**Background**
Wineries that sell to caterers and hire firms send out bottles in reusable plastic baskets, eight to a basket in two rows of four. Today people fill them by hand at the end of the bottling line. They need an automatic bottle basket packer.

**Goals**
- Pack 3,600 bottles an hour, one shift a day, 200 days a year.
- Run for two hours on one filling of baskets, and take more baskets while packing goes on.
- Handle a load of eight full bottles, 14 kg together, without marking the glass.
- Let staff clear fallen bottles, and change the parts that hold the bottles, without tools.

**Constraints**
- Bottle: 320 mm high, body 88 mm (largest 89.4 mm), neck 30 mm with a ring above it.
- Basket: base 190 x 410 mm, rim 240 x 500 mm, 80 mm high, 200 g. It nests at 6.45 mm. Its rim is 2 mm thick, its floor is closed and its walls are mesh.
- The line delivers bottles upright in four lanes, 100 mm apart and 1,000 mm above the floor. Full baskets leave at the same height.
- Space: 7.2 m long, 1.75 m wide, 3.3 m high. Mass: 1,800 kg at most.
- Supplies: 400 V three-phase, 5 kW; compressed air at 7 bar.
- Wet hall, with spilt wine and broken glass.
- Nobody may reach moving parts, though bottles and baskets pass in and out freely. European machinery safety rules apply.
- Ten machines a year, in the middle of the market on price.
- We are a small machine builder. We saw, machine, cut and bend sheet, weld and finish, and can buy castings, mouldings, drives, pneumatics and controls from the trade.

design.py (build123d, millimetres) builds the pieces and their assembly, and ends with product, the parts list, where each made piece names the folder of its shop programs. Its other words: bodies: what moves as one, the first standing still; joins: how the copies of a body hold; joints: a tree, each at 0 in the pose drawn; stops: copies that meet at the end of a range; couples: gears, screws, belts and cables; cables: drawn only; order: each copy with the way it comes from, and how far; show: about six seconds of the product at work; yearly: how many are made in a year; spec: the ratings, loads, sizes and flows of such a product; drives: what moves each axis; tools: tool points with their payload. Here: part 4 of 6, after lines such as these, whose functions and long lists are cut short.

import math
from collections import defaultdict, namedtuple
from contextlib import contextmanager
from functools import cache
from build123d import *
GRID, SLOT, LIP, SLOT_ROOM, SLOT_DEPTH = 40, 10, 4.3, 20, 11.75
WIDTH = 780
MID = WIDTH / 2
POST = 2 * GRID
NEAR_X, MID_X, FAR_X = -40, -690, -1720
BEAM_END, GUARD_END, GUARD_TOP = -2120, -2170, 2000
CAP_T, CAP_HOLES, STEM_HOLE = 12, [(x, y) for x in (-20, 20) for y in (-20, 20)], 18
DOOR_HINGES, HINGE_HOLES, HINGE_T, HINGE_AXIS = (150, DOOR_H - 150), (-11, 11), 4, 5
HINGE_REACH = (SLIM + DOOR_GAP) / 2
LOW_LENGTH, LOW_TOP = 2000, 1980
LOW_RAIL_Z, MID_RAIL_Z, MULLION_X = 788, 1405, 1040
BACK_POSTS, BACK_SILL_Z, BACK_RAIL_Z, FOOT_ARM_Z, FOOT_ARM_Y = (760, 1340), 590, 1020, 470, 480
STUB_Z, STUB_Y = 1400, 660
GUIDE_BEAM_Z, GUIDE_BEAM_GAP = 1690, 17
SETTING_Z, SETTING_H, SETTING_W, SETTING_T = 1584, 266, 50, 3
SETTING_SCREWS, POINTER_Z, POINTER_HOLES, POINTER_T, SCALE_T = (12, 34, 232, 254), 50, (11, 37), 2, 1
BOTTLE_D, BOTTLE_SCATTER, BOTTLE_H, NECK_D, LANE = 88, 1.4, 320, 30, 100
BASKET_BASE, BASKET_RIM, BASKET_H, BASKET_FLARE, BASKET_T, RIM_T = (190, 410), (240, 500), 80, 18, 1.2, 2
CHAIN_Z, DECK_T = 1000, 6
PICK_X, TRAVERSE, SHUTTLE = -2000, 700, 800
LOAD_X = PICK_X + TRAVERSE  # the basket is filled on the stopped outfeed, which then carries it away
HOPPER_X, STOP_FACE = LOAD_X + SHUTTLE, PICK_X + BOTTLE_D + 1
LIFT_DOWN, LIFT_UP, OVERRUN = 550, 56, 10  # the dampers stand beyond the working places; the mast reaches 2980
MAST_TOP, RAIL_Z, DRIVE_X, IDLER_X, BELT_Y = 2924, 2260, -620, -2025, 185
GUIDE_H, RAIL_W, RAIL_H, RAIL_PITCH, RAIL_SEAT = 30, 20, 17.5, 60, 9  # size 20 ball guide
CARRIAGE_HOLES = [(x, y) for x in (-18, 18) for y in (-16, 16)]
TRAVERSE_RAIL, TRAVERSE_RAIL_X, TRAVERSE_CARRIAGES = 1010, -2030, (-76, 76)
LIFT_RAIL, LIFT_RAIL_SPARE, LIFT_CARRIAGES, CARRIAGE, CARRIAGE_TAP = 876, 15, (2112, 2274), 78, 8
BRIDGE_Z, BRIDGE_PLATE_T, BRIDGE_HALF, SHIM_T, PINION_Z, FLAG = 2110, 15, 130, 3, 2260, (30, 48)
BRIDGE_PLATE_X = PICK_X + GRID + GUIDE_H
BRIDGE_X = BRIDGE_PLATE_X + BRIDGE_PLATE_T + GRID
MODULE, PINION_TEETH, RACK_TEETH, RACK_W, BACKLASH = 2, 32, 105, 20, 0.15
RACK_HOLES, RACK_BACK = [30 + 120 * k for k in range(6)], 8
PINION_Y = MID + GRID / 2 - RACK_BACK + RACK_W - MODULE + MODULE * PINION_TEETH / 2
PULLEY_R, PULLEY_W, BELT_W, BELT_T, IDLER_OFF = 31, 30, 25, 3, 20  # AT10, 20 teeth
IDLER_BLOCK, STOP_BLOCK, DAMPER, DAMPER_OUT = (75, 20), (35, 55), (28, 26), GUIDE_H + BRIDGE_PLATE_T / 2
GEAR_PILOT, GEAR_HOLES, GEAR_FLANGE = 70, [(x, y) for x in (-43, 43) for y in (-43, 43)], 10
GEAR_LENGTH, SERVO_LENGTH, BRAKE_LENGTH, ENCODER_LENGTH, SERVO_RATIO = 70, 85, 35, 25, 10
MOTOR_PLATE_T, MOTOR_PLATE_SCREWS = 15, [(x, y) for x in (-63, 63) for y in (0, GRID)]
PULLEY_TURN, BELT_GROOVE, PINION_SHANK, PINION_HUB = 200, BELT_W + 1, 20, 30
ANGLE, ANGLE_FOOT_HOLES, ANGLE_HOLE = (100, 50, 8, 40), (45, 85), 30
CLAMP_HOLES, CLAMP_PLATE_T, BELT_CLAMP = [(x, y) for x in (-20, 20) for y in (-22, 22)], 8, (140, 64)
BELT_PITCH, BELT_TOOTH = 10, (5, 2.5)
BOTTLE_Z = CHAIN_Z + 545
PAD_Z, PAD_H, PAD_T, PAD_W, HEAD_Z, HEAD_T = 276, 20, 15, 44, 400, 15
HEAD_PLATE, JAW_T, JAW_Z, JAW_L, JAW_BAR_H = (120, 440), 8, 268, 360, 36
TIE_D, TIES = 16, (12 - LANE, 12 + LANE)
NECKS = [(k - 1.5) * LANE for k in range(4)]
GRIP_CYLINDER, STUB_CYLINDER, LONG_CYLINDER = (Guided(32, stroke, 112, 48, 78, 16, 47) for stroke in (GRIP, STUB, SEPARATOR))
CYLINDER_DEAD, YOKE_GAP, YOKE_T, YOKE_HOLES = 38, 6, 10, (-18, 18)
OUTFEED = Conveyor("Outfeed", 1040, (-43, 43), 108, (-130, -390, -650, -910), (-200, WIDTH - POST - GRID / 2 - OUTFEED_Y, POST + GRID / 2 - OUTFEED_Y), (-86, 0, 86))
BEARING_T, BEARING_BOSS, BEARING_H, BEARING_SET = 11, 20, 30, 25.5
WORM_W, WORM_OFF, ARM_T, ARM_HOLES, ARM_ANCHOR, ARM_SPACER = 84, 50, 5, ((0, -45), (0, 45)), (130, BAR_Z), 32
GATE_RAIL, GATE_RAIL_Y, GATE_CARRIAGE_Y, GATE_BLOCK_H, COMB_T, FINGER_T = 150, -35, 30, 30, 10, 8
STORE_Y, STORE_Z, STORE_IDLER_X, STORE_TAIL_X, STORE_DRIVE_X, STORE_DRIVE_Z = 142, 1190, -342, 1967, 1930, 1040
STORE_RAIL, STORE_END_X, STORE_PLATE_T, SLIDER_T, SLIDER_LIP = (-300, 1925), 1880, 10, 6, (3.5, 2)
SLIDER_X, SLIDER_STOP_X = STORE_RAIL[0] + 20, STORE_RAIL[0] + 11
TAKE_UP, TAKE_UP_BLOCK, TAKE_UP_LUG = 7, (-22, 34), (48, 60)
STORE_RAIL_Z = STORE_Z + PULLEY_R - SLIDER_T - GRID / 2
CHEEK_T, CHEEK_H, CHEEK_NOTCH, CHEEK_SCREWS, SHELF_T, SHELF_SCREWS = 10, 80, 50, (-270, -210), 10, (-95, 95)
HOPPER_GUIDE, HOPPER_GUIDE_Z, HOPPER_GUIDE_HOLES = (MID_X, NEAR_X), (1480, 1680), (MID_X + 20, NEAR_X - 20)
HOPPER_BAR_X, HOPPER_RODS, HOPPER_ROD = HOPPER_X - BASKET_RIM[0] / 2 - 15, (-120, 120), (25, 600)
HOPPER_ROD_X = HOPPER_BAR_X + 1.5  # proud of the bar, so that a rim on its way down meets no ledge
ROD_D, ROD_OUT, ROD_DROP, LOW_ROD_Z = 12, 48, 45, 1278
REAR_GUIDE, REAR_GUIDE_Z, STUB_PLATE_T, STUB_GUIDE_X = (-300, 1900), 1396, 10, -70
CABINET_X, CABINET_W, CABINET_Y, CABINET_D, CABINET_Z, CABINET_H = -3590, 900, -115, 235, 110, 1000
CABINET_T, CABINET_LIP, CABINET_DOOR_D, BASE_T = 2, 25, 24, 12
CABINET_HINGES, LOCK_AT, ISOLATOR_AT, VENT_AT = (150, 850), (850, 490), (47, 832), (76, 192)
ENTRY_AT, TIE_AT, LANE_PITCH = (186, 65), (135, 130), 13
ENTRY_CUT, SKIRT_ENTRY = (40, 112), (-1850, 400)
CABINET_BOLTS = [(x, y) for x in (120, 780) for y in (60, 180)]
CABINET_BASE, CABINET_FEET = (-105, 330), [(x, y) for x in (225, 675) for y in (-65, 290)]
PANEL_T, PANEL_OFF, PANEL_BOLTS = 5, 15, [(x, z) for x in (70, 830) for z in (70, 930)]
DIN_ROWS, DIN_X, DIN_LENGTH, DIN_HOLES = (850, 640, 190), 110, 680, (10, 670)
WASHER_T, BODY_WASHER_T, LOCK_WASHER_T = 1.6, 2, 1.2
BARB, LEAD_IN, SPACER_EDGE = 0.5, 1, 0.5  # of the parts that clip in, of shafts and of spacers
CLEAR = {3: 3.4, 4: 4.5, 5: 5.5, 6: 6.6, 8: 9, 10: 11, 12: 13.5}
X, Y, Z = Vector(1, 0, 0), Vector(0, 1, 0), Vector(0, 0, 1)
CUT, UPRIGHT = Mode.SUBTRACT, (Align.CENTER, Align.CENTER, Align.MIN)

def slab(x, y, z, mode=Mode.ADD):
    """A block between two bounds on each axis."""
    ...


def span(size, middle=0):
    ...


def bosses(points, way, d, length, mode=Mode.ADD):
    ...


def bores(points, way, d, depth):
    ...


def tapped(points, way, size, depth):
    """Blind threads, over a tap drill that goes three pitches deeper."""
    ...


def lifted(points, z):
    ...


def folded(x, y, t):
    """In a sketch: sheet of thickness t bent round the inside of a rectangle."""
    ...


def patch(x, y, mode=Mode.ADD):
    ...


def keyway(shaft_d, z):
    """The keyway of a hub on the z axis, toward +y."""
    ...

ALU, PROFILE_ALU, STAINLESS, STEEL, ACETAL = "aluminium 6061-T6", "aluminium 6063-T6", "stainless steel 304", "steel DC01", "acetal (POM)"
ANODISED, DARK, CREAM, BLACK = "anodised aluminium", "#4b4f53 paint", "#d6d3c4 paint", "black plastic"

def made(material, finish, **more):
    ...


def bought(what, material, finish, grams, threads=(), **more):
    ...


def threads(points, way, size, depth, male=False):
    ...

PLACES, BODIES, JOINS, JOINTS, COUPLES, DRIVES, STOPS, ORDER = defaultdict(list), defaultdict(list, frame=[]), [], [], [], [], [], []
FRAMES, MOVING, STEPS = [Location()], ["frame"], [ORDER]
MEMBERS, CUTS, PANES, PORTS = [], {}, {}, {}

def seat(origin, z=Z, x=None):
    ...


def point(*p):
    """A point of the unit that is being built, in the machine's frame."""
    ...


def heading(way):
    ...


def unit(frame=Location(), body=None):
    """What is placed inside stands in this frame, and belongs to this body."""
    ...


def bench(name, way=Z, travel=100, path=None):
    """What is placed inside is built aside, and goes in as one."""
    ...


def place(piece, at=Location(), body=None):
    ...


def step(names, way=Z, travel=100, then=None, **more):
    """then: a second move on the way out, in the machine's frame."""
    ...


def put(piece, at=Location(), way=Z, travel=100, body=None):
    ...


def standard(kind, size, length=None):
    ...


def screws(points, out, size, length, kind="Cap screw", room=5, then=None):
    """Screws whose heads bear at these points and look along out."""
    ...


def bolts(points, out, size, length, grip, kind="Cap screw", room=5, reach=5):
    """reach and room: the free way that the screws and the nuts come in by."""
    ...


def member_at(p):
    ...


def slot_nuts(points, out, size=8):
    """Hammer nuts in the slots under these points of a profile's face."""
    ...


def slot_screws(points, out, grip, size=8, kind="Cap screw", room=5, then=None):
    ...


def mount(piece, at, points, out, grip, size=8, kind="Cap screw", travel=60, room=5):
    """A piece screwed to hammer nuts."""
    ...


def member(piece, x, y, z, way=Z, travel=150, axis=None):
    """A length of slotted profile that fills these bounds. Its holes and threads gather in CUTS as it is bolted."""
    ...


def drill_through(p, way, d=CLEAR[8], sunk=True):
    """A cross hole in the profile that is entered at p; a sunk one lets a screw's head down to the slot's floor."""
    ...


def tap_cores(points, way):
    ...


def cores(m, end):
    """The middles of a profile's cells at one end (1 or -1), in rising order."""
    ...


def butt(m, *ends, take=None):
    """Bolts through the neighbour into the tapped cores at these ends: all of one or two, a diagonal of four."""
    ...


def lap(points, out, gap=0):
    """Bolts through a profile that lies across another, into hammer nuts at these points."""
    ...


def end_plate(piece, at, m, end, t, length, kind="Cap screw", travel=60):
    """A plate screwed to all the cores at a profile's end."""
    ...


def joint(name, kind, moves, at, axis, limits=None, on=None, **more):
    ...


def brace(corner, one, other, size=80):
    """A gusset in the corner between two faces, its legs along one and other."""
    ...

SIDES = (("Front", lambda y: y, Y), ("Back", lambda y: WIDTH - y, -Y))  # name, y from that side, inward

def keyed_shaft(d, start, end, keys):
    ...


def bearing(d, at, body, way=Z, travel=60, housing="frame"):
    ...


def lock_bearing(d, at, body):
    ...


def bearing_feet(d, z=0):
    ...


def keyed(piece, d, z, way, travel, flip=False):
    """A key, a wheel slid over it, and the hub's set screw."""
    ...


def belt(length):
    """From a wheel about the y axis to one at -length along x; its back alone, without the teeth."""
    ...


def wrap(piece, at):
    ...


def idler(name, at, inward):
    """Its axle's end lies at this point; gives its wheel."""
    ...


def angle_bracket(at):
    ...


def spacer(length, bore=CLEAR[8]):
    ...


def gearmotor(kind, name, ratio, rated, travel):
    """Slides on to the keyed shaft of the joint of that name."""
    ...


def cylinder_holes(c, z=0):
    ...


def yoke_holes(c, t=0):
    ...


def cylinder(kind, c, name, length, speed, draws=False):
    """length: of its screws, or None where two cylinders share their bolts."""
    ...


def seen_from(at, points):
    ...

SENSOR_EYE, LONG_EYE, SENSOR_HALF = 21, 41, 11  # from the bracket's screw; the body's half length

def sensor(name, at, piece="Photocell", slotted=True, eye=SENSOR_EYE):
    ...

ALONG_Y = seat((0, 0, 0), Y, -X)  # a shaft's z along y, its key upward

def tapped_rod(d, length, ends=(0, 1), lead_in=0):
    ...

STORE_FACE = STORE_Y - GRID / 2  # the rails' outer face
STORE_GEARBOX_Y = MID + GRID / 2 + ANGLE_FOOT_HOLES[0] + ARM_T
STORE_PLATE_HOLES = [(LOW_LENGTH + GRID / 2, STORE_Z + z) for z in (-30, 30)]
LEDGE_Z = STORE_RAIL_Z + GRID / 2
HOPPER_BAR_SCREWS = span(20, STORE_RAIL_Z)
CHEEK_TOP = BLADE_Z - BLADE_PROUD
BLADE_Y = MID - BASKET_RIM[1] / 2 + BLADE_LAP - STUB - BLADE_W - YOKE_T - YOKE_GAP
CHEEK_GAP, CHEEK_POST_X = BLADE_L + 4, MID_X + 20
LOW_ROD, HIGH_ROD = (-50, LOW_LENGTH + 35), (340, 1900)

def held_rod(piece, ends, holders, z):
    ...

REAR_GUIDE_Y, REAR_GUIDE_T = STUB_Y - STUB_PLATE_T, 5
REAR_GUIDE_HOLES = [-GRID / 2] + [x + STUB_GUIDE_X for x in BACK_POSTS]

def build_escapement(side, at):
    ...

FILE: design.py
def build_store():
    block_y = POST + STORE_PLATE_T + ARM_SPACER / 2
    for side, y, inward in SIDES:
        feet = [(x, y(POST), z) for x, z in STORE_PLATE_HOLES]
        slot_nuts(feet, inward)
        with bench(f"{side.lower()} store plate", path=[inward * 60, X * -250]):
            plate = put("Store bearing plate", Pos(0, min(y(POST), y(POST + STORE_PLATE_T)), 0))
            JOINS.append([put("Take up lug", (STORE_TAIL_X, y(block_y), STORE_Z), inward), plate, "weld"])
        slot_screws(feet, inward, STORE_PLATE_T)
    anchor = Vector(STORE_DRIVE_X - ARM_ANCHOR[1], STORE_GEARBOX_Y - ARM_T, STORE_DRIVE_Z - ARM_ANCHOR[0])
    angle_bracket(seat(anchor + Z * ANGLE_HOLE, -Z, -Y))
    seats = [seat((STORE_DRIVE_X, y(POST + STORE_PLATE_T), STORE_DRIVE_Z), inward, X * inward.Y) for _, y, inward in SIDES]
    with bench("store drive", Z, 300):
        with unit(seat((STORE_DRIVE_X, 0, STORE_DRIVE_Z), Y, -Z), "store"):
            put("Store shaft")
            put("Key 20", (0, 0, STORE_GEARBOX_Y + WORM_W / 2), Y, 30)
            with unit(Pos(0, 0, STORE_GEARBOX_Y)):
                gearmotor("Store", "store", 100, 55, 450)
            pulleys = [keyed("Pulley", 20, y, -Z, 100, flip) for y, flip in ((STORE_Y, False), (WIDTH - STORE_Y, True))]
        for at in seats:
            bearing(20, at, "store", -Z)
            lock_bearing(20, at, "store")
    joint("store", "hinge", "store", (STORE_DRIVE_X, MID, STORE_DRIVE_Z), -Y)
    for at in seats:
        with unit(at):
            bolts(bearing_feet(20, -STORE_PLATE_T), -Z, 8, 30, STORE_PLATE_T + BEARING_T)
    bolts([anchor - Y * ANGLE[2]], -Y, 8, 25, ARM_T + ANGLE[2])
    for (side, y, inward), pulley, (x, face, piece) in zip(SIDES, pulleys, ((MULLION_X, POST, "Rail spacer"), (BACK_POSTS[0] + 20, GRID, "Long spacer"))):
        feet = [(Vector(-GRID / 2, y(POST), STORE_RAIL_Z), POST, "Rail spacer"), (Vector(x, y(face), STORE_RAIL_Z), face, piece)]
        last, post = Vector(STORE_END_X, y(STORE_FACE), STORE_RAIL_Z), Vector(CHEEK_POST_X, y(POST), STORE_RAIL_Z)
        for p, _, piece in feet:
            slot_nuts([p], inward)
            put(piece, seat(p, inward), inward, 30)
        put("Short spacer", seat(last, -inward), inward, 30)
        rail = member(f"{side} store rail", STORE_RAIL, (y(STORE_FACE), y(STORE_FACE + GRID)), span(GRID, STORE_RAIL_Z), Z, 100)
        for p, face, _ in feet:
            lap([p], inward, STORE_FACE - face)
        drill_through(last + inward * GRID, -inward)
        screws([last + inward * (GRID - SLOT_DEPTH)], inward, 8, 70, room=20)
        stop = Vector(SLIDER_STOP_X, y(STORE_Y), LEDGE_Z)
        mount("Large washer", stop, [stop], Z, WASHER_T, 6, "Button screw", 20)
        JOINS.append([put("Slider strip", (0, y(STORE_Y), LEDGE_Z), Z, 20), rail.copy, "snap"])
        slot_nuts([post], inward)
        mount("Hopper cheek", Pos(0, y(STORE_FACE - CHEEK_T / 2), 0), [(x, y(STORE_FACE), STORE_RAIL_Z) for x in CHEEK_SCREWS], -inward, CHEEK_T, travel=25)
        put("Short spacer", seat(post, inward), Z, 50)
        slot_screws([post], inward, STORE_FACE - POST)
        side = side.lower()
        build_escapement(side, seat((HOPPER_X, y(BLADE_Y), CHEEK_TOP + SHELF_T), Z, inward))
        wheels = {f"{side} store idler": idler(f"{side} store idler", (STORE_IDLER_X, y(STORE_FACE), STORE_Z), inward)}
        screws([(STORE_IDLER_X, y(STORE_FACE - CHEEK_T), STORE_Z)], -inward, 8, 25)
        put("Take up block", (STORE_TAIL_X, y(block_y), STORE_Z), inward, 40)
        wheels[f"{side} store tail"] = idler(f"{side} store tail", (STORE_TAIL_X, y(STORE_FACE), STORE_Z), inward)
        put("Body washer", seat((STORE_TAIL_X, y(POST), STORE_Z), -inward), -inward, 10)
        screws([(STORE_TAIL_X, y(POST - BODY_WASHER_T), STORE_Z)], -inward, 8, 60)
        loop = wrap("Store belt", (0, y(STORE_Y), 0))
        screws([(STORE_TAIL_X + TAKE_UP_LUG[1], y(block_y), STORE_Z)], X, 8, 40)
        COUPLES.extend({"follows": name, "drive": "store", "between": [wheel, pulley], "belt": loop} for name, wheel in wheels.items())
    with bench("hopper stop"):
        put("Hopper bar")
        step([place("Hopper rod", (HOPPER_ROD_X, MID + y, LEDGE_Z)) for y in HOPPER_RODS])
        screws([(HOPPER_ROD_X, MID + y, LEDGE_Z - GRID) for y in HOPPER_RODS], -Z, 8, 55)
    for _, y, inward in SIDES:
        screws([(HOPPER_BAR_X, y(STORE_FACE - CHEEK_T), z) for z in HOPPER_BAR_SCREWS], -inward, 6, 25)
    sensor("store low", seat((NEAR_X - 20, POST, LEDGE_Z + 200), Y, -Z))


def build_store_guides():
    held_rod("Low guide rod", LOW_ROD, (-GRID / 2, MULLION_X, LOW_LENGTH + GRID / 2), LOW_ROD_Z)
    for x in BACK_POSTS:
        stub = member("Guide stub", span(POST, x), (STUB_Y, WIDTH - GRID), (STUB_Z, STUB_Z + POST), -Y, axis=Y)
        butt(stub, 1)
        brace((x + 20, WIDTH - GRID, STUB_Z + POST), -Y, Z)
        end_plate("Stub plate", seat((x, STUB_Y, STUB_Z + GRID), -Y, X), stub, -1, STUB_PLATE_T, 30, "Button screw")
    foot = Vector(REAR_GUIDE_HOLES[0], WIDTH - POST, REAR_GUIDE_Z)
    slot_nuts([foot], -Y, 6)
    put("Guide spacer", seat(foot, -Y), -Y, 30)
    put("Rear guide", way=-Y)
    slot_screws([foot], -Y, foot.Y - REAR_GUIDE_Y + REAR_GUIDE_T, 6, "Button screw")
    screws([(x, REAR_GUIDE_Y - REAR_GUIDE_T, REAR_GUIDE_Z) for x in REAR_GUIDE_HOLES[1:]], -Y, 6, 16, "Button screw")
    for _, y, inward in SIDES:
        feet = [(x, y(POST), z) for x in HOPPER_GUIDE_HOLES for z in HOPPER_GUIDE_Z]
        slot_nuts(feet, inward, 6)
        step([place("Guide spacer", seat(p, inward)) for p in feet], inward, 30)
        step([place("Hopper guide", (0, y(WIDTH - REAR_GUIDE_Y + REAR_GUIDE_T / 2), z)) for z in HOPPER_GUIDE_Z], inward, 30)
        slot_screws(feet, inward, WIDTH - POST - REAR_GUIDE_Y + REAR_GUIDE_T, 6, "Button screw")
    # The upper guide is set to the stacks' height by two plates that clamp in the posts' slots
    plates = (("Far setting plate", GUIDE_BEAM_GAP, -1), ("Near setting plate", LOW_LENGTH - GUIDE_BEAM_GAP, 1))
    clamps = [(x + hand * (GUIDE_BEAM_GAP + GRID / 2), 0, SETTING_Z + z) for _, x, hand in plates for z in SETTING_SCREWS]
    slot_nuts(clamps, -Y, 6)
    with bench("upper guide", path=[Y * -90, X * 60]):
        beam = member("Guide beam", (GUIDE_BEAM_GAP, LOW_LENGTH - GUIDE_BEAM_GAP), (GRID, POST), (GUIDE_BEAM_Z, GUIDE_BEAM_Z + POST))
        for piece, x, hand in plates:
            end_plate(piece, Pos(x, 0, SETTING_Z), beam, hand, SETTING_T, 20)
            put("Pointer", seat((x, -SETTING_T, SETTING_Z + POINTER_Z), -Y, X * hand), -Y)
            screws([(x + hand * u, -SETTING_T - POINTER_T, SETTING_Z + POINTER_Z) for u in POINTER_HOLES], -Y, 3, 6, "Button screw")
    slot_screws(clamps, -Y, SETTING_T, 6, "Button screw")
    held_rod("High guide rod", HIGH_ROD, (400, 1120, 1840), GUIDE_BEAM_Z + GRID / 2 - ROD_DROP)
    JOINS.append([put("Slot cover", (LOW_LENGTH + 1.5 * GRID, 0, 0), -Y, 20), "Front end post-1", "snap"])
    JOINS.append([put("Setting scale", seat((LOW_LENGTH + 1.5 * GRID + 3, 0, SETTING_Z + POINTER_Z + 15), -Y, X), -Y, 20), "Front end post-1", "glue"])


# ---------------------------------------------------------------- ball guides, size 20: along x, on z = 0
def rail_holes(length):
    return [(15 + RAIL_PITCH * k, 0, 0) for k in range(round((length - 30) / RAIL_PITCH) + 1)]


def rail_outline(play):
    half = RAIL_W / 2 + play
    flank = [(half, 0), (half, 8 + play), (half - 2.5, 10 + play), (half - 2.5, 12 - play), (half, 14 - play), (half, RAIL_H + play)]
    return flank + [(-y, z) for y, z in flank[::-1]]


def guide_rail(length):
    with BuildPart() as rail:
        with BuildSketch(Plane.YZ):
            Polygon(*rail_outline(0), align=None)
        extrude(amount=length)
        bores(rail_holes(length), Z, CLEAR[5], RAIL_H)
        bores([(x, y, RAIL_SEAT) for x, y, _ in rail_holes(length)], Z, 9.5, RAIL_H)
    return rail.part


@bought(f"profile rail, size 20, {TRAVERSE_RAIL} long", "bearing steel 100Cr6", "steel", 2230)
def make_traverse_rail():
    return guide_rail(TRAVERSE_RAIL)


@bought(f"profile rail, size 20, {LIFT_RAIL} long", "bearing steel 100Cr6", "steel", 1920)
def make_lift_rail():
    return guide_rail(LIFT_RAIL)


@bought(f"profile rail, size 20, {GATE_RAIL} long", "bearing steel 100Cr6", "steel", 330)
def make_gate_rail():
    return guide_rail(GATE_RAIL)


@bought("ball carriage, size 20, with wiper seals", "bearing steel 100Cr6", "steel", 300, threads(lifted(CARRIAGE_HOLES, GUIDE_H), -Z, 5, CARRIAGE_TAP))
def make_carriage():
    with BuildPart() as carriage:
        slab(span(CARRIAGE), span(42), (4.6, GUIDE_H - 1))
        slab(span(52), span(44), (4.6, GUIDE_H))
        with BuildSketch(Plane.YZ):
            Polygon(*rail_outline(0.04), align=None)
        extrude(amount=CARRIAGE / 2, both=True, mode=CUT)
        bores(lifted(CARRIAGE_HOLES, GUIDE_H), -Z, 5, CARRIAGE_TAP)
    return carriage.part


def lay_rail(piece, length, every):
    holes = rail_holes(length)[::every]
    slot_nuts(holes, Z, 5)
    put(piece, travel=40)
    slot_screws(holes, Z, RAIL_SEAT, 5, room=15)


# ---------------------------------------------------------------- servo gearmotor: flange on z = 0, motor toward +z
SERVO = "servo motor 400 V 750 W 3000 rpm with absolute encoder, spring-applied 24 V 4 Nm brake, and planetary gearbox 10:1, hollow shaft 20"
COLLAR = 14


def servo_section(z):
    with BuildSketch(Plane.XY.offset(z)) as section:
        Rectangle(80, 80)
        chamfer(section.vertices(), 9)
    return section.sketch


@bought(SERVO, ALU, "aluminium", 1500)
def make_planetary_gearbox():
    with BuildPart() as housing:
        with BuildSketch():
            RectangleRounded(104, 104, 8)
        extrude(amount=GEAR_FLANGE)
        bosses([(0, 0, -4)], Z, GEAR_PILOT - 0.05, 4)
        bosses([(0, 0, 0)], Z, 90, GEAR_LENGTH)
        bores([(0, 0, -4)], Z, 40.1, 54)
        bores([(0, 0, 49.95)], Z, 62, 14)
        bores([(0, 0, 60)], Z, 14.1, 10)
        bores(lifted(GEAR_HOLES, 0), Z, CLEAR[6], GEAR_FLANGE)
    return housing.part


@bought(SERVO, "steel C45", "steel", 600, threads([(0, -20, 5 - COLLAR)], Y, 6, 10))
def make_planet_carrier():
    with BuildPart() as carrier:
        bosses([(0, 0, -COLLAR)], Z, 40, 50 + COLLAR)
        bosses([(0, 0, 50)], Z, 60, 13.9)
        bores([(0, 0, -COLLAR)], Z, 20, 40 + COLLAR)
        keyway(20, (-COLLAR, 40))
        bores([(0, 0, 53)], Z, 15, 11)
        bores([(0, 0, 5 - COLLAR)], -Y, 6, 20)
    return carrier.part


@bought(SERVO, "aluminium A380", "aluminium", 1700)
def make_servo_stator():
    with BuildPart() as stator:
        extrude(servo_section(GEAR_LENGTH), amount=SERVO_LENGTH)
        slab(span(24), (40, 58), span(30, GEAR_LENGTH + SERVO_LENGTH - 20))  # power socket
        bores([(0, 0, GEAR_LENGTH)], Z, 14.1, SERVO_LENGTH)
        bores([(0, 0, GEAR_LENGTH + 9.95)], Z, 45, SERVO_LENGTH - 19.9)
    return stator.part


@bought(SERVO, "steel C45", "steel", 750)
def make_servo_rotor():
    with BuildPart() as rotor:
        bosses([(0, 0, 54)], Z, 14, GEAR_LENGTH + SERVO_LENGTH - 40)  # the sun wheel is cut on its end
        bosses([(0, 0, GEAR_LENGTH + 10)], Z, 44, SERVO_LENGTH - 20)
    return rotor.part


@bought(SERVO, "steel C45", "#2b2d30 paint", 700)
def make_servo_brake():
    with BuildPart() as brake:
        extrude(servo_section(0), amount=BRAKE_LENGTH)
        bores([(0, 0, 0)], Z, 15, 20)
    return brake.part


@bought(SERVO, "aluminium A380", "aluminium", 180)
def make_servo_encoder():
    with BuildPart() as encoder:
        extrude(servo_section(0), amount=ENCODER_LENGTH)
        slab(span(16), (40, 54), span(16, ENCODER_LENGTH / 2))  # signal socket
        bores([(0, 0, 0)], Z, 50, ENCODER_LENGTH - 5)
    return encoder.part


def servo(name, output, speed):
    """Gives the unit's copies; the caller screws it on."""
    rotor_body, rear = name + " rotor", GEAR_LENGTH + SERVO_LENGTH
    parts = [place("Planetary gearbox"), place("Planet carrier", body=output), place("Servo stator"), place("Servo rotor", body=rotor_body), place("Servo encoder", (0, 0, rear + BRAKE_LENGTH)), place("Servo brake", (0, 0, rear))]
    joint(rotor_body, "hinge", rotor_body, (0, 0, 0), Z)
    COUPLES.append({"follows": rotor_body, "drive": output, "ratio": SERVO_RATIO, "between": [parts[3], parts[1]], "unit": True})
    DRIVES.append({"joint": name, "by": [parts[2], parts[3]], "rated": 710, "peak": 2100, "speed": speed, "brake": True})
    PORTS[name] = [(point(0, 58, rear - 20), heading(Y)), (point(0, 54, rear + BRAKE_LENGTH + ENCODER_LENGTH / 2), heading(Y))]
    return parts


# ---------------------------------------------------------------- traverse
COUPLING_Y, COUPLING = 142, (42, 44)


@made(ALU, "aluminium")
def make_motor_plate():
    with BuildPart() as plate:
        with BuildSketch():
            RectangleRounded(150, 120, 8)
            Circle(GEAR_PILOT / 2, mode=CUT)
        extrude(amount=MOTOR_PLATE_T)
        bores(lifted(GEAR_HOLES, 0), Z, 6, MOTOR_PLATE_T)
        bores(lifted(MOTOR_PLATE_SCREWS, 0), Z, CLEAR[8], MOTOR_PLATE_T)
    return plate.part


INPUT_KEY_Y = -MOTOR_PLATE_T - 18


@made(STAINLESS, "stainless steel")
def make_input_shaft():
    return keyed_shaft(20, INPUT_KEY_Y - 18, COUPLING_Y - 1, (INPUT_KEY_Y,))


@made(STAINLESS, "stainless steel")
def make_traverse_shaft():
    return keyed_shaft(20, COUPLING_Y + 1, WIDTH - POST - 2, (BELT_Y, WIDTH - BELT_Y))


@bought("rigid clamp coupling 20 x 20", "steel C45", "blackened steel", 340)
def make_coupling():
    d, length = COUPLING
    with BuildPart() as coupling:
        bosses([(0, 0, -length / 2)], Z, d, length)
        bores([(0, 0, -length / 2)], Z, 20, length)
        slab(span(1.5), (0, d), span(length), CUT)
    return coupling.part


@bought(f"timing belt AT10 x 25 with steel cords, open, {2 * (DRIVE_X - IDLER_X) + PULLEY_TURN} long", "TPU", BLACK, 450)
def make_traverse_belt():
    return belt(DRIVE_X - IDLER_X)


@made(STAINLESS, "stainless steel")
def make_bridge_end_plate():
    """About the bridge's middle, at the height of the rail; its ends meet the dampers, and its flag passes 3 from the travel switches."""
    beam = BRIDGE_Z + GRID - RAIL_Z
    with BuildPart() as plate:
        with BuildSketch():
            Polygon((-BRIDGE_HALF, 28), (-BRIDGE_HALF, -28), (-GRID, beam - GRID), (GRID, beam - GRID), (BRIDGE_HALF, -28), (BRIDGE_HALF, 28), (FLAG[0] / 2, 28), (FLAG[0] / 2, FLAG[1]), (-FLAG[0] / 2, FLAG[1]), (-FLAG[0] / 2, 28), align=None)
            fillet(vertices(), 8)
        extrude(amount=BRIDGE_PLATE_T)
        bores([(x + u, y, 0) for x in TRAVERSE_CARRIAGES for u, y in CARRIAGE_HOLES], Z, CLEAR[5], BRIDGE_PLATE_T)
        bores([(x, beam + y, 0) for x, y in CAP_HOLES], Z, CLEAR[8], BRIDGE_PLATE_T)
    return plate.part


@bought(f"laminated shim 80 x 80 with four holes, 5 thick, peeled in steps of 0.05 to about {SHIM_T}", STAINLESS, "stainless steel", 140)
def make_bridge_shim():
    """Peeled at assembly to what the rails, the sawn beam and its end plates leave, so that the carriages run free."""
    with BuildPart() as shim:
        slab(span(POST), span(POST), (0, SHIM_T))
        bores(lifted(CAP_HOLES, 0), Z, CLEAR[8], SHIM_T)
    return shim.part


BEAM_SLOTS = (0, GRID)  # from the rail's height


@made(ALU, "aluminium")
def make_idler_block():
    """Two carry an idler's axle at both ends, and hang on bolts through the cross member in line with the belt."""
    length, t = IDLER_BLOCK
    with BuildPart() as block:
        slab((0, length), span(t), (-GRID / 2, 1.5 * GRID))
        bores([(IDLER_X - BEAM_END - GRID, -t / 2, 0)], Y, CLEAR[8], t)
        tapped([(0, 0, z) for z in BEAM_SLOTS], X, 8, 24)
    return block.part


@made(ALU, "aluminium")
def make_stop_block():
    """On the face y = 0 of a top beam or the mast, bolted through it; the damper goes on either side."""
    t, out = STOP_BLOCK
    with BuildPart() as block:
        slab(span(t), (0, out), (-GRID / 2, 1.5 * GRID))
        tapped([(0, 0, z) for z in BEAM_SLOTS], Y, 8, 24)
        bores([(-t / 2, DAMPER_OUT, 0)], X, 6, t)
    return block.part


@bought("elastomer profile damper 28 x 26, 29 J in 12 mm, with an M6 stud", "TPU", BLACK, 16, threads([(0, 0, 0)], -Z, 6, 12, True))
def make_damper():
    """Two take the loaded bridge's 32 J from full speed, while its carriages are still 18 from the rails' ends; one takes the mast."""
    d, length = DAMPER
    with BuildPart() as damper:
        Cylinder(d / 2, length, align=UPRIGHT)
        fillet(damper.edges().filter_by(GeomType.CIRCLE), 6)
        bosses([(0, 0, 0)], -Z, 6, 12)
    return damper.part


def bolt_through(points, out):
    """From beyond the profile, into the piece that lies on its face at these points."""
    for p in points:
        host = member_at(p - out)
        depth = drill_through(p - out * abs((host.high - host.low).dot(out)), out)
    step([place(standard("Cap screw", 8, depth + 10), seat(p - out * (depth - SLOT_DEPTH), -out)) for p in points], -out, depth + 30)


def end_stop(at, inward, facing, across=Z):
    """Its damper's nose stands over this point of the profile's face; across: toward the second slot. Gives the damper."""
    middle = at - facing * (DAMPER[1] + STOP_BLOCK[0] / 2)
    with bench(f"end stop {len(PLACES['Stop block']) + 1}", Z, 100):
        put("Stop block", seat(middle, across, inward.cross(across)))
        damper = put("Damper", seat(at - facing * DAMPER[1] + inward * DAMPER_OUT, facing), facing, 30)
    bolt_through([middle + across * v for v in BEAM_SLOTS], inward)
    return damper


def clamp_block(height):
    with BuildPart() as block:
        with BuildSketch():
            RectangleRounded(*BELT_CLAMP, 4)
        extrude(amount=height)
        bores(lifted(CLAMP_HOLES, 0), Z, CLEAR[8], height)
    return block.part


TOOTH_SLOTS = [((k + 0.5) * BELT_PITCH - BELT_CLAMP[0] / 2, 0) for k in range(BELT_CLAMP[0] // BELT_PITCH)]
CLAMP_BLOCK_H = RAIL_Z - PULLEY_R - BELT_T - BRIDGE_Z - POST


@made(ALU, "aluminium")
def make_belt_block():
    return clamp_block(CLAMP_BLOCK_H)


@made(ALU, "aluminium")
def make_belt_clamp():
    """Bears on the block at both sides, and holds each end of the belt by seven teeth."""
    with BuildPart() as clamp:
        add(clamp_block(CLAMP_PLATE_T + BELT_T))
        slab(span(BELT_CLAMP[0]), span(BELT_GROOVE), (0, BELT_T), CUT)
        with BuildSketch():
            with Locations(*TOOTH_SLOTS):
                SlotCenterToCenter(BELT_GROOVE, BELT_TOOTH[0], rotation=90)
        extrude(amount=BELT_T + BELT_TOOTH[1], mode=CUT)
    return clamp.part


def build_traverse():
    dampers, wheels = [], []
    for side, y, inward in SIDES:
        with unit(seat((TRAVERSE_RAIL_X, y(POST), RAIL_Z), inward, X)):
            lay_rail("Traverse rail", TRAVERSE_RAIL, 2)
            for x in TRAVERSE_CARRIAGES:
                put("Carriage", (BRIDGE_X + x - TRAVERSE_RAIL_X, 0, 0), X, TRAVERSE_RAIL + 20, "bridge")
        dampers.append({end: end_stop(Vector(BRIDGE_X + end, y(POST), RAIL_Z) - way * BRIDGE_HALF, inward, way) for end, way in ((-OVERRUN, X), (TRAVERSE + OVERRUN, -X))})
        blocks = [Vector(BEAM_END + GRID, y(BELT_Y + k * (IDLER_OFF + IDLER_BLOCK[1] / 2)), RAIL_Z) for k in (-1, 1)]
        with bench(f"{side.lower()} idler fork"):
            wheels.append(idler(f"{side.lower()} traverse idler", (IDLER_X, y(BELT_Y - IDLER_OFF), RAIL_Z), inward))
            for p, out in zip(blocks, (-inward, inward)):
                put("Idler block", p, out, 30)
                screws([Vector(IDLER_X, p.Y, RAIL_Z) + out * IDLER_BLOCK[1] / 2], out, 8, 35)
        bolt_through([p + Z * z for p in blocks for z in BEAM_SLOTS], X)
    for name, x in (("pick end", BRIDGE_X), ("load end", BRIDGE_X + TRAVERSE)):
        sensor(name, seat((x - SENSOR_EYE, WIDTH - POST, RAIL_Z + GRID), -Y, X), "Travel switch")
    joint("traverse", "slide", "bridge", (BRIDGE_X, MID, RAIL_Z), X, (-OVERRUN, TRAVERSE + OVERRUN))
    face = POST + GUIDE_H
    with unit(body="bridge"):
        with bench("bridge", -Z, 550):
            beam = member("Bridge beam", span(POST, BRIDGE_X), (face + BRIDGE_PLATE_T, WIDTH - face - BRIDGE_PLATE_T - SHIM_T), (BRIDGE_Z, BRIDGE_Z + POST))
            put("Bridge shim", seat((BRIDGE_X, beam.high.Y, BRIDGE_Z + GRID), Y, X), Y, 30)
            for (_, y, inward), shim, ends in zip(SIDES, (0, SHIM_T), dampers):
                plate = end_plate("Bridge end plate", seat((BRIDGE_X, y(face + BRIDGE_PLATE_T), RAIL_Z), -inward, X * inward.Y), beam, -round(inward.Y), BRIDGE_PLATE_T + shim, 35)
                STOPS.extend({"joint": "traverse", "at": end, "between": [plate, damper]} for end, damper in ends.items())
        for _, y, inward in SIDES:
            screws([(BRIDGE_X + x + u, y(face + BRIDGE_PLATE_T), RAIL_Z + z) for x in TRAVERSE_CARRIAGES for u, z in CARRIAGE_HOLES], inward, 5, 20)
    seats = [seat((DRIVE_X, y(POST), RAIL_Z), inward, X * inward.Y) for _, y, inward in SIDES]
    for at in seats:
        with unit(at):
            slot_nuts(bearing_feet(20), Z)
    bearing(20, seats[0], "traverse shaft")
    with unit(seats[0]):
        slot_screws(bearing_feet(20), Z, BEARING_T)
    shaft_frame = Pos(DRIVE_X, 0, RAIL_Z) * ALONG_Y
    with bench("traverse shaft", Z, 150):
        with unit(shaft_frame, "traverse shaft"):
            shaft = put("Traverse shaft")
            pulleys = [keyed("Pulley", 20, y, -Z, 140, flip) for y, flip in ((BELT_Y, False), (WIDTH - BELT_Y, True))]
            coupling = put("Coupling", (0, 0, COUPLING_Y), -Z)
        bearing(20, seats[1], "traverse shaft", -Z)
    with unit(seats[1]):
        slot_screws(bearing_feet(20), Z, BEARING_T)
    drill_through(Vector(DRIVE_X, 0, RAIL_Z), Y, 26, sunk=False)  # bearings and motor slide 3 either way in their slots, to tension the belts
    with unit(shaft_frame, "traverse shaft"):
        JOINS.extend([[coupling, shaft, "clamp"], [coupling, put("Input shaft", way=-Z, travel=220), "clamp"]])
        put("Key 20", (0, 0, INPUT_KEY_Y), Y, 30)
    for at in seats:
        lock_bearing(20, at, "traverse shaft")
    joint("traverse shaft", "hinge", "traverse shaft", (DRIVE_X, MID, RAIL_Z), -Y)
    with unit(seat((DRIVE_X, 0, RAIL_Z), -Y, X)):
        mount("Motor plate", Location(), lifted(MOTOR_PLATE_SCREWS, 0), Z, MOTOR_PLATE_T, travel=80)
        with unit(Pos(0, 0, MOTOR_PLATE_T)):
            step(servo("traverse", "traverse shaft", 1000), Z, 80)
            screws(lifted(GEAR_HOLES, GEAR_FLANGE), Z, 6, 20)
    for (side, y, _), wheel, pulley in zip(SIDES, wheels, pulleys):
        with unit(Pos(BRIDGE_X, y(BELT_Y), BRIDGE_Z + POST), "bridge"):
            slot_nuts(lifted(CLAMP_HOLES, 0), Z)
            put("Belt block", travel=200)
        loop = wrap("Traverse belt", (DRIVE_X, y(BELT_Y), RAIL_Z))
        with unit(Pos(BRIDGE_X, y(BELT_Y), BRIDGE_Z + POST), "bridge"):
            STEPS[-1].append({"put": [clamp := place("Belt clamp", (0, 0, CLAMP_BLOCK_H))], "path": [[0, 0, 10], [0, 70 * (1 if side == "Front" else -1), 0]]})
            slot_screws(lifted(CLAMP_HOLES, 0), Z, CLAMP_BLOCK_H + BELT_T + CLAMP_PLATE_T)
        COUPLES.append({"follows": f"{side.lower()} traverse idler", "drive": "traverse shaft", "between": [wheel, pulley], "belt": loop})
    COUPLES.append({"follows": "traverse shaft", "drive": "traverse", "ratio": 360 / PULLEY_TURN, "between": [pulley, clamp], "belt": loop})


# ---------------------------------------------------------------- lift
MAST_Z = BOTTLE_Z + HEAD_Z + 2 * HEAD_T
LIFT_RAIL_Y = MID - GRID / 2
LIFT_RAIL_Z = LIFT_CARRIAGES[0] - CARRIAGE / 2 - LIFT_UP - LIFT_RAIL_SPARE
LIFT_STOP_Y, LIFT_STOP_Z = MID + GRID / 2, MAST_TOP - STOP_BLOCK[0] - DAMPER[1]  # the upper damper's nose
BRIDGE_PLATE_Z = (MAST_Z + DAMPER[1] + LIFT_UP, LIFT_STOP_Z - LIFT_DOWN)
LIFT_SCREWS = [(LIFT_RAIL_Y + y, z + u) for z in LIFT_CARRIAGES for u, y in CARRIAGE_HOLES]
BRIDGE_SCREWS = [(MID + y, BRIDGE_Z + z) for y in (-70, 105) for z in (20, 60)]
TOOTH = math.pi * MODULE
FLANK = math.tan(math.radians(20))


@made(ALU, "aluminium")
def make_bridge_plate():
    """Carries the mast's carriages and the lift gearbox; the mast's dampers strike its edges."""
    bottom, top = BRIDGE_PLATE_Z
    with BuildPart() as plate:
        with BuildSketch():
            with Locations((MID + 20, (bottom + top) / 2)):
                RectangleRounded(220, top - bottom, 10)
            with Locations((PINION_Y, PINION_Z)):
                Circle(GEAR_PILOT / 2, mode=CUT)
        extrude(amount=BRIDGE_PLATE_T)
        bores(lifted(LIFT_SCREWS, 0), Z, CLEAR[5], BRIDGE_PLATE_T)
        bores(lifted(LIFT_SCREWS, BRIDGE_PLATE_T), -Z, 10, 5.5)
        bores(lifted(BRIDGE_SCREWS, 0), Z, CLEAR[8], BRIDGE_PLATE_T)
        bores([(PINION_Y + y, PINION_Z + z, 0) for y, z in GEAR_HOLES], Z, 6, BRIDGE_PLATE_T)
    return plate.part


@made("steel C45", "blackened steel")
def make_rack():
    """Along x, teeth toward +y, pitch line on y = 0."""
    back, gap = MODULE - RACK_W, TOOTH / 4 + BACKLASH / 2
    with BuildPart() as rack:
        with BuildSketch():
            flank = [(-gap - MODULE * FLANK, MODULE), (-gap + 1.25 * MODULE * FLANK, -1.25 * MODULE)]
            teeth = [((k + 0.5) * TOOTH + x, y) for k in range(RACK_TEETH) for x, y in flank + [(-x, y) for x, y in flank[::-1]]]
            Polygon((0, MODULE), (0, back), (RACK_TEETH * TOOTH, back), (RACK_TEETH * TOOTH, MODULE), *teeth[::-1], align=None)
        extrude(amount=RACK_W)
        bores([(x, back + RACK_BACK, 0) for x in RACK_HOLES], Z, CLEAR[5], RACK_W)
    return rack.part


PINION_FACE = PICK_X + GRID + 1 - BRIDGE_PLATE_X - BRIDGE_PLATE_T  # from the gearbox's flange
PINION_KEY_Z, PINION_END = 18, 36


@made("alloy steel 42CrMo4", "steel")
def make_pinion():
    """Involute teeth on a keyed shank; a tooth stands on x."""
    pitch_r = MODULE * PINION_TEETH / 2
    base_r = pitch_r * math.cos(math.radians(20))
    involute = lambda r: math.tan(a := math.acos(min(base_r / r, 1))) - a
    radii = [pitch_r + MODULE * k for k in (-1.25, -0.9, -0.45, 0, 0.5, 1)]
    half = [(r, (TOOTH - BACKLASH * 2) / (4 * pitch_r) + involute(pitch_r) - involute(r)) for r in radii]
    with BuildPart() as pinion:
        add(keyed_shaft(PINION_SHANK, -COLLAR - 2 * LEAD_IN, PINION_END, (PINION_KEY_Z,)))
        bosses([(0, 0, PINION_FACE + RACK_W)], Z, PINION_HUB, -COLLAR - PINION_FACE - RACK_W)
        with BuildSketch(Plane.XY.offset(PINION_FACE)):
            with BuildLine():
                ends = []
                for k in range(PINION_TEETH):
                    for side in (-1, 1):
                        flank = [Vector(r, 0).rotate(Axis.Z, math.degrees(side * a) + 360 * k / PINION_TEETH) for r, a in half[::-side]]
                        Spline(*flank)
                        ends.append((flank[0], flank[-1]))
                for (_, a), (b, _) in zip(ends, ends[1:] + ends[:1]):
                    Line(a, b)
            make_face()
        extrude(amount=RACK_W)
    return pinion.part


KNOBS, PINS = [(0, y) for y in (-75, 75)], [(-28, -55), (28, 55)]
MAST_FOOT_HALF, FOOT_TONGUE, FOOT_DAMPER = 95, 95, (GRID + DAMPER_OUT, LIFT_STOP_Y - MID)


@made(ALU, "aluminium")
def make_mast_foot():
    """Its tongue carries the lower damper."""
    half, (low, high) = MAST_FOOT_HALF, span(GRID, FOOT_DAMPER[1])
    with BuildPart() as plate:
        with BuildSketch():
            Polygon((-GRID, -half), (GRID, -half), (FOOT_TONGUE, low), (FOOT_TONGUE, high), (GRID, half), (-GRID, half), align=None)
            fillet(vertices(), 8)
        extrude(amount=HEAD_T)
        bores([(*FOOT_DAMPER, 0)], Z, 6, HEAD_T)
        bores(lifted(CAP_HOLES + KNOBS, 0), Z, CLEAR[8], HEAD_T)
        bores(lifted(CAP_HOLES, 0), Z, 15, 8.5)
        bores(lifted(PINS, 0), Z, 8.2, HEAD_T)
    return plate.part


def build_lift():
    face, feet = PICK_X + GRID, [(BRIDGE_X - GRID, y, z) for y, z in BRIDGE_SCREWS]
    with unit(body="bridge"):
        slot_nuts(feet, -X)
        with bench("lift guide", -X, 80):
            plate = put("Bridge plate", seat((BRIDGE_PLATE_X, 0, 0), X, Y))
            step([place("Carriage", seat((face, LIFT_RAIL_Y, z), X, Z)) for z in LIFT_CARRIAGES], -X)
            screws([(BRIDGE_PLATE_X + BRIDGE_PLATE_T - 5.5, y, z) for y, z in LIFT_SCREWS], X, 5, 16, room=15)
        slot_screws(feet, -X, BRIDGE_PLATE_T)
        joint("lift", "slide", "mast", (PICK_X, MID, PINION_Z), Z, (-LIFT_DOWN, LIFT_UP))
    with unit(body="mast"):
        with bench("mast", Z, 450):
            mast = member("Mast", span(POST, PICK_X), span(POST, MID), (MAST_Z, MAST_TOP))
            with unit(seat((face, LIFT_RAIL_Y, LIFT_RAIL_Z), X, Z)):
                lay_rail("Lift rail", LIFT_RAIL, 2)
            upper = end_stop(Vector(face, LIFT_STOP_Y, LIFT_STOP_Z), X, -Z, -Y)
            rack_end = PINION_Z + (RACK_TEETH - 12.5) * TOOTH
            with unit(seat((face, PINION_Y - MODULE * PINION_TEETH / 2, rack_end), X, -Z)):
                rack = mount("Rack", Location(), [(x, MODULE - RACK_W + RACK_BACK, 0) for x in RACK_HOLES], Z, RACK_W, 5)
        tap_cores(cores(mast, -1), Z)
        with unit(Pos(PICK_X, MID, MAST_Z)), bench("mast foot", -Z):
            put("Mast foot", (0, 0, -HEAD_T))
            lower = put("Damper", (*FOOT_DAMPER, 0), Z, 30)
        screws([p - Z * (HEAD_T - 8.5) for p in cores(mast, -1)], -Z, 8, 25, room=100)
    STOPS.extend({"joint": "lift", "at": end, "between": [damper, plate]} for end, damper in ((-LIFT_DOWN, upper), (LIFT_UP, lower)))
    with unit(seat((BRIDGE_X - GRID, PINION_Y, PINION_Z), X, Y), "bridge"):
        with bench("lift drive", Z, 80):
            step(servo("lift", "lift pinion", 800))
            with unit(body="lift pinion"):
                with bench("lift pinion", -Z):
                    pinion = put("Pinion")
                    put("Key 20", (0, 0, PINION_KEY_Z), Y, 30)
                screws([(0, -20, 5 - COLLAR)], -Y, 6, 10, "Set screw", 60)
        screws(lifted(GEAR_HOLES, GEAR_FLANGE), Z, 6, 20, room=220)
        joint("lift pinion", "hinge", "lift pinion", (0, 0, 0), Z)
    COUPLES.append({"follows": "lift pinion", "drive": "lift", "ratio": round(-360 / (TOOTH * PINION_TEETH), 4), "between": [pinion, rack]})


# ---------------------------------------------------------------- head, about the middle of the bottles' base
PAD_SEAT, PAD_SQUEEZE = 6, 1  # the pads bear on the necks before the pistons reach their ends
JAW_X = BOTTLE_D / 2 + NECK_D / 2 - PAD_SEAT + PAD_T
GRIP_SEATS = {f"{name} jaw": seat((way.X * (JAW_X - YOKE_T - YOKE_GAP), 0, HEAD_Z), -Z, way) for name, way in (("leading", X), ("trailing", -X))}
BAR_X, PAD_MID = JAW_X - BOTTLE_D, PAD_Z + PAD_H / 2
HEAD_VALVE_AT, HEAD_VALVE_HOLES = (0, -150), (-28, 28)
HEAD_PLUGS, HEAD_PLUG_TOP = (-9, 9), 95  # the cable's plug and the hose's coupling, on the head valve


@made(ALU, "aluminium")
def make_head_plate():
    with BuildPart() as plate:
        with BuildSketch():
            RectangleRounded(*HEAD_PLATE, 12)
            with Locations((0, 140)):
                RectangleRounded(70, 70, 12, mode=CUT)
        extrude(amount=HEAD_T)
        bores([(p.X, p.Y, 0) for at in GRIP_SEATS.values() for p in seen_from(at, cylinder_holes(GRIP_CYLINDER))], Z, 6, HEAD_T)
        bores(lifted(KNOBS, 0), Z, 8, HEAD_T)
        bores(lifted(PINS, 0), Z, 6, HEAD_T)
        bores([(HEAD_VALVE_AT[0] + x, HEAD_VALVE_AT[1], 0) for x in HEAD_VALVE_HOLES], Z, 5, HEAD_T)
    return plate.part

@made(ALU, "aluminium")
def make_jaw_tie():
    return tapped_rod(TIE_D, BOTTLE_D - JAW_T)


@made(ALU, "aluminium")
def make_jaw_bar():
    """Stands between the rows, tied to the jaw beyond the other bar, so that each neck is met from both sides."""
    with BuildPart() as bar:
        with BuildSketch(Plane.YZ.offset(BAR_X)):
            with Locations((0, PAD_MID)):
                RectangleRounded(JAW_L, JAW_BAR_H, 6)
        extrude(amount=JAW_T)
        bores([(BAR_X, y, PAD_MID) for y in TIES], X, CLEAR[8], JAW_T)
        bores([(BAR_X, -y, PAD_MID) for y in TIES], X, TIE_D + 3, JAW_T)
    return bar.part


@made(ALU, "aluminium")
def make_grip_jaw():
    flank = [(JAW_L / 2, JAW_Z), (JAW_L / 2, JAW_Z + JAW_BAR_H), (50, HEAD_Z - 4)]
    with BuildPart() as jaw:
        with BuildSketch(Plane.YZ.offset(JAW_X)):
            Polygon(*flank, *((-y, z) for y, z in flank[::-1]), align=None)
            fillet(vertices(), 6)
        extrude(amount=JAW_T)
        bores(seen_from(GRIP_SEATS["leading jaw"], yoke_holes(GRIP_CYLINDER)), X, CLEAR[6], JAW_T)
        bores([(JAW_X, y, PAD_MID) for y in TIES], X, CLEAR[8], JAW_T)
    return jaw.part


@made("rubber NBR", "black rubber")
def make_neck_pad():
    """Bonded by its back, x = 0; its seat closes under the neck ring."""
    with BuildPart() as pad:
        with BuildSketch():
            patch((0, PAD_T), span(PAD_W))
            with Locations((PAD_T - PAD_SEAT + PAD_SQUEEZE + NECK_D / 2, 0)):
                Circle(NECK_D / 2, mode=CUT)
        extrude(amount=PAD_H)
    return pad.part


@bought("star knob 50 with an M8 x 28 stud", "PA6-GF30", BLACK, 45, threads([(0, 0, 0)], -Z, 8, 28, True))
def make_star_knob():
    with BuildPart() as knob:
        with BuildSketch(Plane.XY.offset(16)):
            Circle(25)
            with PolarLocations(29, 6):
                Circle(9, mode=CUT)
        extrude(amount=14)
        bosses([(0, 0, 0)], Z, 20, 16)
        bosses([(0, 0, 0)], -Z, 8, 28)
    return knob.part


@bought("locating pin 8 x 12 with an M6 x 12 stud", STAINLESS, "stainless steel", 7, threads([(0, 0, 0)], -Z, 6, 12, True))
def make_locating_pin():
    with BuildPart() as pin:
        Cylinder(4, 12, align=UPRIGHT)
        chamfer(pin.edges().sort_by(Axis.Z)[-1], LEAD_IN)
        bosses([(0, 0, 0)], -Z, 6, 12)
        with BuildSketch(Plane.XY.offset(12)):
            RegularPolygon(1.5, 6, major_radius=False)
        extrude(amount=-4, mode=CUT)
    return pin.part


@bought("bistable 5/2 solenoid valve 24 V 1 W with pilot check valves, 8-pole M12 connector and self-closing, venting quick coupling, each with its mating half", ALU, "aluminium", 310)
def make_head_valve():
    """Drawn with its plug and coupling joined; both part by hand."""
    with BuildPart() as valve:
        slab(span(70), span(24), (0, 25))
        slab(span(36), span(24), (25, 45))
        bosses([(x, 0, 45) for x in HEAD_PLUGS], Z, 16, HEAD_PLUG_TOP - 45)
        bores([(x, 0, 0) for x in HEAD_VALVE_HOLES], Z, CLEAR[5], 25)
    return valve.part


@bought("wine bottle 75 cl, 88 x 320", "glass", "clear", 1500, prop=True)
def make_bottle():
    r, neck = BOTTLE_D / 2, NECK_D / 2
    with BuildPart() as bottle:
        with BuildSketch(Plane.XZ):
            with BuildLine():
                Polyline((neck, 260), (neck, PAD_Z + PAD_H), (neck + 1.5, PAD_Z + PAD_H), (neck + 1.5, BOTTLE_H), (0, BOTTLE_H), (0, 0), (r - 4, 0), (r - 0.1, 4), (r - 0.1, 140))
                Spline((r - 0.1, 140), (neck, 260), tangents=((0, 1), (0, 1)))
            make_face()
        revolve(axis=Axis.Z)
    return bottle.part


@bought("mesh basket for eight bottles, nesting at 6.45", "PP", "#d8cfae plastic", 200, prop=True)
def make_basket():
    with BuildPart() as basket:
        for inset, z, mode in ((0, 0, Mode.ADD), (2 * BASKET_T, BASKET_T, CUT)):
            for grow, height in ((0, z), (2 * BASKET_FLARE, BASKET_H)):
                with BuildSketch(Plane.XY.offset(height)):
                    Rectangle(*(v + grow - inset for v in BASKET_BASE))
            loft(ruled=True, mode=mode)
        with BuildSketch(Plane.XY.offset(BASKET_H)):
            RectangleRounded(*BASKET_RIM, 10)
            Rectangle(*(v + 2 * BASKET_FLARE - 2 * BASKET_T for v in BASKET_BASE), mode=CUT)
        extrude(amount=-RIM_T)
        for plane, count in ((Plane.XZ, 7), (Plane.YZ, 15)):
            with BuildSketch(plane):
                with Locations((0, BASKET_H / 2)), GridLocations(25, 30, count, 2):
                    Rectangle(19, 24)
            extrude(amount=BASKET_RIM[1], both=True, mode=CUT)
    return basket.part


def padded(piece, x, way):
    """A jaw or bar, with its four pads bonded on."""
    with bench(f"{MOVING[-1]} {piece}".lower(), way):
        plate = put(piece)
        JOINS.extend([pad, plate, "glue"] for pad in step([place("Neck pad", seat((x, y, PAD_Z), Z, -X)) for y in NECKS], -X))


def build_head():
    """The head is a format part: it comes off with two star knobs, a plug and a hose coupling."""
    top, hands = HEAD_Z + HEAD_T, list(zip(GRIP_SEATS, (Location(), Rot(0, 0, 180))))
    with unit(Pos(PICK_X, MID, BOTTLE_Z), "mast"):
        with bench("head", -Z, 200):
            put("Head plate", (0, 0, HEAD_Z))
            step([place("Locating pin", p) for p in lifted(PINS, top)], Z, 30)
            put("Head valve", (*HEAD_VALVE_AT, top))
            screws([(HEAD_VALVE_AT[0] + x, HEAD_VALVE_AT[1], top + 25) for x in HEAD_VALVE_HOLES], Z, 5, 35)
            for name, at in GRIP_SEATS.items():
                with unit(at):
                    cylinder("Grip", GRIP_CYLINDER, name, 60, 50, draws=True)
            for name, turn in hands:
                with unit(turn, name):
                    padded("Jaw bar", BAR_X, -Z)
            for name, turn in hands:
                with unit(turn, name):
                    step([place("Jaw tie", seat((BAR_X + JAW_T, y, PAD_MID), X)) for y in TIES], X)
                    screws([(BAR_X, y, PAD_MID) for y in TIES], -X, 8, 25)
            for name, turn in hands:
                with unit(turn):
                    step([place("Bottle", (BOTTLE_D / 2, y, 0)) for y in NECKS], X)
                with unit(turn, name):
                    padded("Grip jaw", JAW_X, X)
                    screws([(JAW_X + JAW_T, y, PAD_MID) for y in TIES], X, 8, 25)
                    screws(seen_from(GRIP_SEATS["leading jaw"], yoke_holes(GRIP_CYLINDER, JAW_T)), X, 6, 16)
        step([place("Star knob", p) for p in lifted(KNOBS, top + HEAD_T)], Z, 40)
    basket = put("Basket", (LOAD_X, MID, CHAIN_Z))
    JOINS.extend([basket, f"Outfeed chain-{k + 1}", "rests"] for k in range(len(OUTFEED.lanes)))


# ---------------------------------------------------------------- cabinet, from its front left bottom corner
ISOLATOR_CUT, VENT_CUT = (40, 40), (62, 96)
ISOLATOR_HOLES = [(u, v) for u in (-24, 24) for v in (-24, 24)]
PANEL_EARTH, FLOOR_EARTH, DOOR_EARTH, EARTH_LOOP = (70, 150), (60, 120), (70, 110), 190
DOOR_SEAM = -1
HINGE_BACKING = (4, 12, 70)
PANEL_Y = CABINET_D - CABINET_T - PANEL_OFF - PANEL_T
WALL_CUTS = [(CABINET_W, ISOLATOR_AT, ISOLATOR_CUT), (CABINET_W, VENT_AT, VENT_CUT), (CABINET_W, ENTRY_AT, ENTRY_CUT), (0, (VENT_AT[0] + 30, 700), VENT_CUT)]


def cabinet_hinge_holes(side):
    return [(0, DOOR_SEAM + side * HINGE_REACH, z + h) for z in CABINET_HINGES for h in HINGE_HOLES]


@made(STEEL, CREAM)
def make_cabinet_body():
    with BuildPart() as body:
        with BuildSketch(Plane.XY.offset(CABINET_T)):
            folded((0, CABINET_W), (0, CABINET_D), CABINET_T)
            patch((CABINET_LIP, CABINET_W - CABINET_LIP), (0, CABINET_T), CUT)
        extrude(amount=CABINET_H - 2 * CABINET_T)
        for x, (y, z), (width, height) in WALL_CUTS:
            slab(span(2 * CABINET_T, x), span(width, y), span(height, z), CUT)
        bores([(CABINET_W, *TIE_AT)], -X, CLEAR[8], CABINET_T)
        bores([(x, CABINET_D, z) for x, z in PANEL_BOLTS], -Y, CLEAR[8], CABINET_T)
        bores(cabinet_hinge_holes(1), X, CLEAR[4], CABINET_T)
        bores([(CABINET_W, ISOLATOR_AT[0] + u, ISOLATOR_AT[1] + v) for u, v in ISOLATOR_HOLES], -X, CLEAR[4], CABINET_T)
    return body.part


@made(STEEL, CREAM)
def make_cabinet_lip():
    """Carries the seal over and under the opening."""
    with BuildPart() as lip:
        slab((CABINET_LIP, CABINET_W - CABINET_LIP), (0, CABINET_T), (0, CABINET_LIP - CABINET_T))
    return lip.part


@made("mild steel S235", CREAM)
def make_hinge_backing():
    """Welded behind the sheet, which is too thin for a thread."""
    t, width, length = HINGE_BACKING
    with BuildPart() as bar:
        slab((0, t), span(width), span(length))
        bores([(0, 0, h) for h in HINGE_HOLES], X, 4, t)
    return bar.part


def cabinet_end(holes):
    with BuildPart() as plate:
        with BuildSketch():
            with Locations((CABINET_W / 2, CABINET_D / 2)):
                RectangleRounded(CABINET_W, CABINET_D, 2 * CABINET_T)
        extrude(amount=CABINET_T)
        if holes:
            bores(lifted(holes, 0), Z, CLEAR[8], CABINET_T)
    return plate.part


@made(STEEL, CREAM)
def make_cabinet_roof():
    return cabinet_end(())


@made(STEEL, CREAM)
def make_cabinet_floor():
    return cabinet_end(CABINET_BOLTS)


@made("mild steel S235", "#35312e paint")
def make_cabinet_base():
    """Stands out in front and behind, so that the feet are 355 apart."""
    with BuildPart() as base:
        slab((0, CABINET_W), CABINET_BASE, (-BASE_T, 0))
        bores(lifted(CABINET_BOLTS, 0), -Z, CLEAR[8], BASE_T)
        bores(lifted(CABINET_FEET, 0), -Z, 12, BASE_T)
    return base.part


@bought("bolt-down levelling foot M12 with a base of 80 and two holes for floor anchors", "mild steel S235", BLACK, 380, threads([(0, 0, CABINET_Z)], -Z, 12, 60, True))
def make_cabinet_foot():
    with BuildPart() as foot:
        Cylinder(40, 5, align=UPRIGHT)
        with Locations((0, 0, 5)):
            Cone(20, 12, 13, align=UPRIGHT)
        bosses([(0, 0, 18)], Z, 12, CABINET_Z - 18)
        bores([(x, 0, 0) for x in span(60)], Z, CLEAR[8], 5)
    return foot.part


CABINET_FRONT = 2 * DOOR_SEAM - CABINET_DOOR_D


@made(STEEL, CREAM)
def make_cabinet_door():
    relief = 2 * CABINET_T + 1
    with BuildPart() as pan:
        for plane, size, length in ((Plane.XY, CABINET_W, CABINET_H), (Plane((CABINET_W, 0, 0), x_dir=Z, z_dir=-X), CABINET_H, CABINET_W)):
            with BuildSketch(plane.offset(relief)):
                folded((0, size), (CABINET_FRONT, 100), CABINET_T)
                patch((0, size), (CABINET_FRONT, 2 * DOOR_SEAM), Mode.INTERSECT)
            extrude(amount=length - 2 * relief)
        bores([(LOCK_AT[0], CABINET_FRONT, LOCK_AT[1])], Y, 22, CABINET_T)
        bores(cabinet_hinge_holes(-1), X, CLEAR[4], CABINET_T)
    return pan.part


@bought("self-adhesive hollow foam seal 8 x 34, bonded into a frame", "rubber EPDM", "black rubber", 300)
def make_door_seal():
    """Drawn as the door squeezes it, by 30 %."""
    with BuildPart() as seal:
        for inset, mode in ((CABINET_LIP - 9, Mode.ADD), (CABINET_LIP - 1, CUT)):
            slab((inset, CABINET_W - inset), (CABINET_FRONT + CABINET_T, 0), (inset, CABINET_H - inset), mode)
    return seal.part


@bought("earthing weld stud M6 x 16 with its nut and ring lug", "mild steel S235", "zinc steel", 9)
def make_earth_stud():
    with BuildPart() as stud:
        bosses([(0, 0, 0)], Z, 11, 9)
        bosses([(0, 0, 0)], Z, 6, 16)
    return stud.part


LUG_T, LUG_L = 1, 20


@bought("earthing ring lug M5 with a toothed washer", "copper", "zinc steel", 3)
def make_earth_lug():
    with BuildPart() as lug:
        bosses([(0, 0, 0)], Z, 13, LUG_T)
        slab((6, LUG_L), span(6), (0, 6))
        bores([(0, 0, 0)], Z, CLEAR[5], LUG_T)
    return lug.part


LOCK = "quarter-turn cabinet lock with a detent, clipped in a hole of 22"


@bought(LOCK, "PA6-GF30", BLACK, 30)
def make_lock_body():
    """In the door's face, y = 0."""
    with BuildPart() as lock:
        with BuildSketch(Plane.XZ):
            SlotOverall(70, 30, rotation=90)
        extrude(amount=7)
        bosses([(0, 0, 0)], Y, 22, 2 - CABINET_FRONT)
        with Locations(Plane((0, CABINET_T, 0), z_dir=Y)):
            Cone(11 + BARB, 10.5, 4, align=UPRIGHT)
        bores([(0, -7, 0)], Y, 12.1, 40)
    return lock.part


@bought(LOCK, "zinc", BLACK, 35)
def make_lock_cam():
    with BuildPart() as cam:
        bosses([(0, -6, 0)], Y, 12, 12 - CABINET_FRONT)
        slab(span(18), (2.05 - CABINET_FRONT, 6 - CABINET_FRONT), (-40, 9))
    return cam.part


@made(STAINLESS, "stainless steel")
def make_panel_spacer():
    return spacer(PANEL_OFF)


def rail_screws(rows):
    return [(DIN_X + x, z) for z in rows for x in DIN_HOLES]
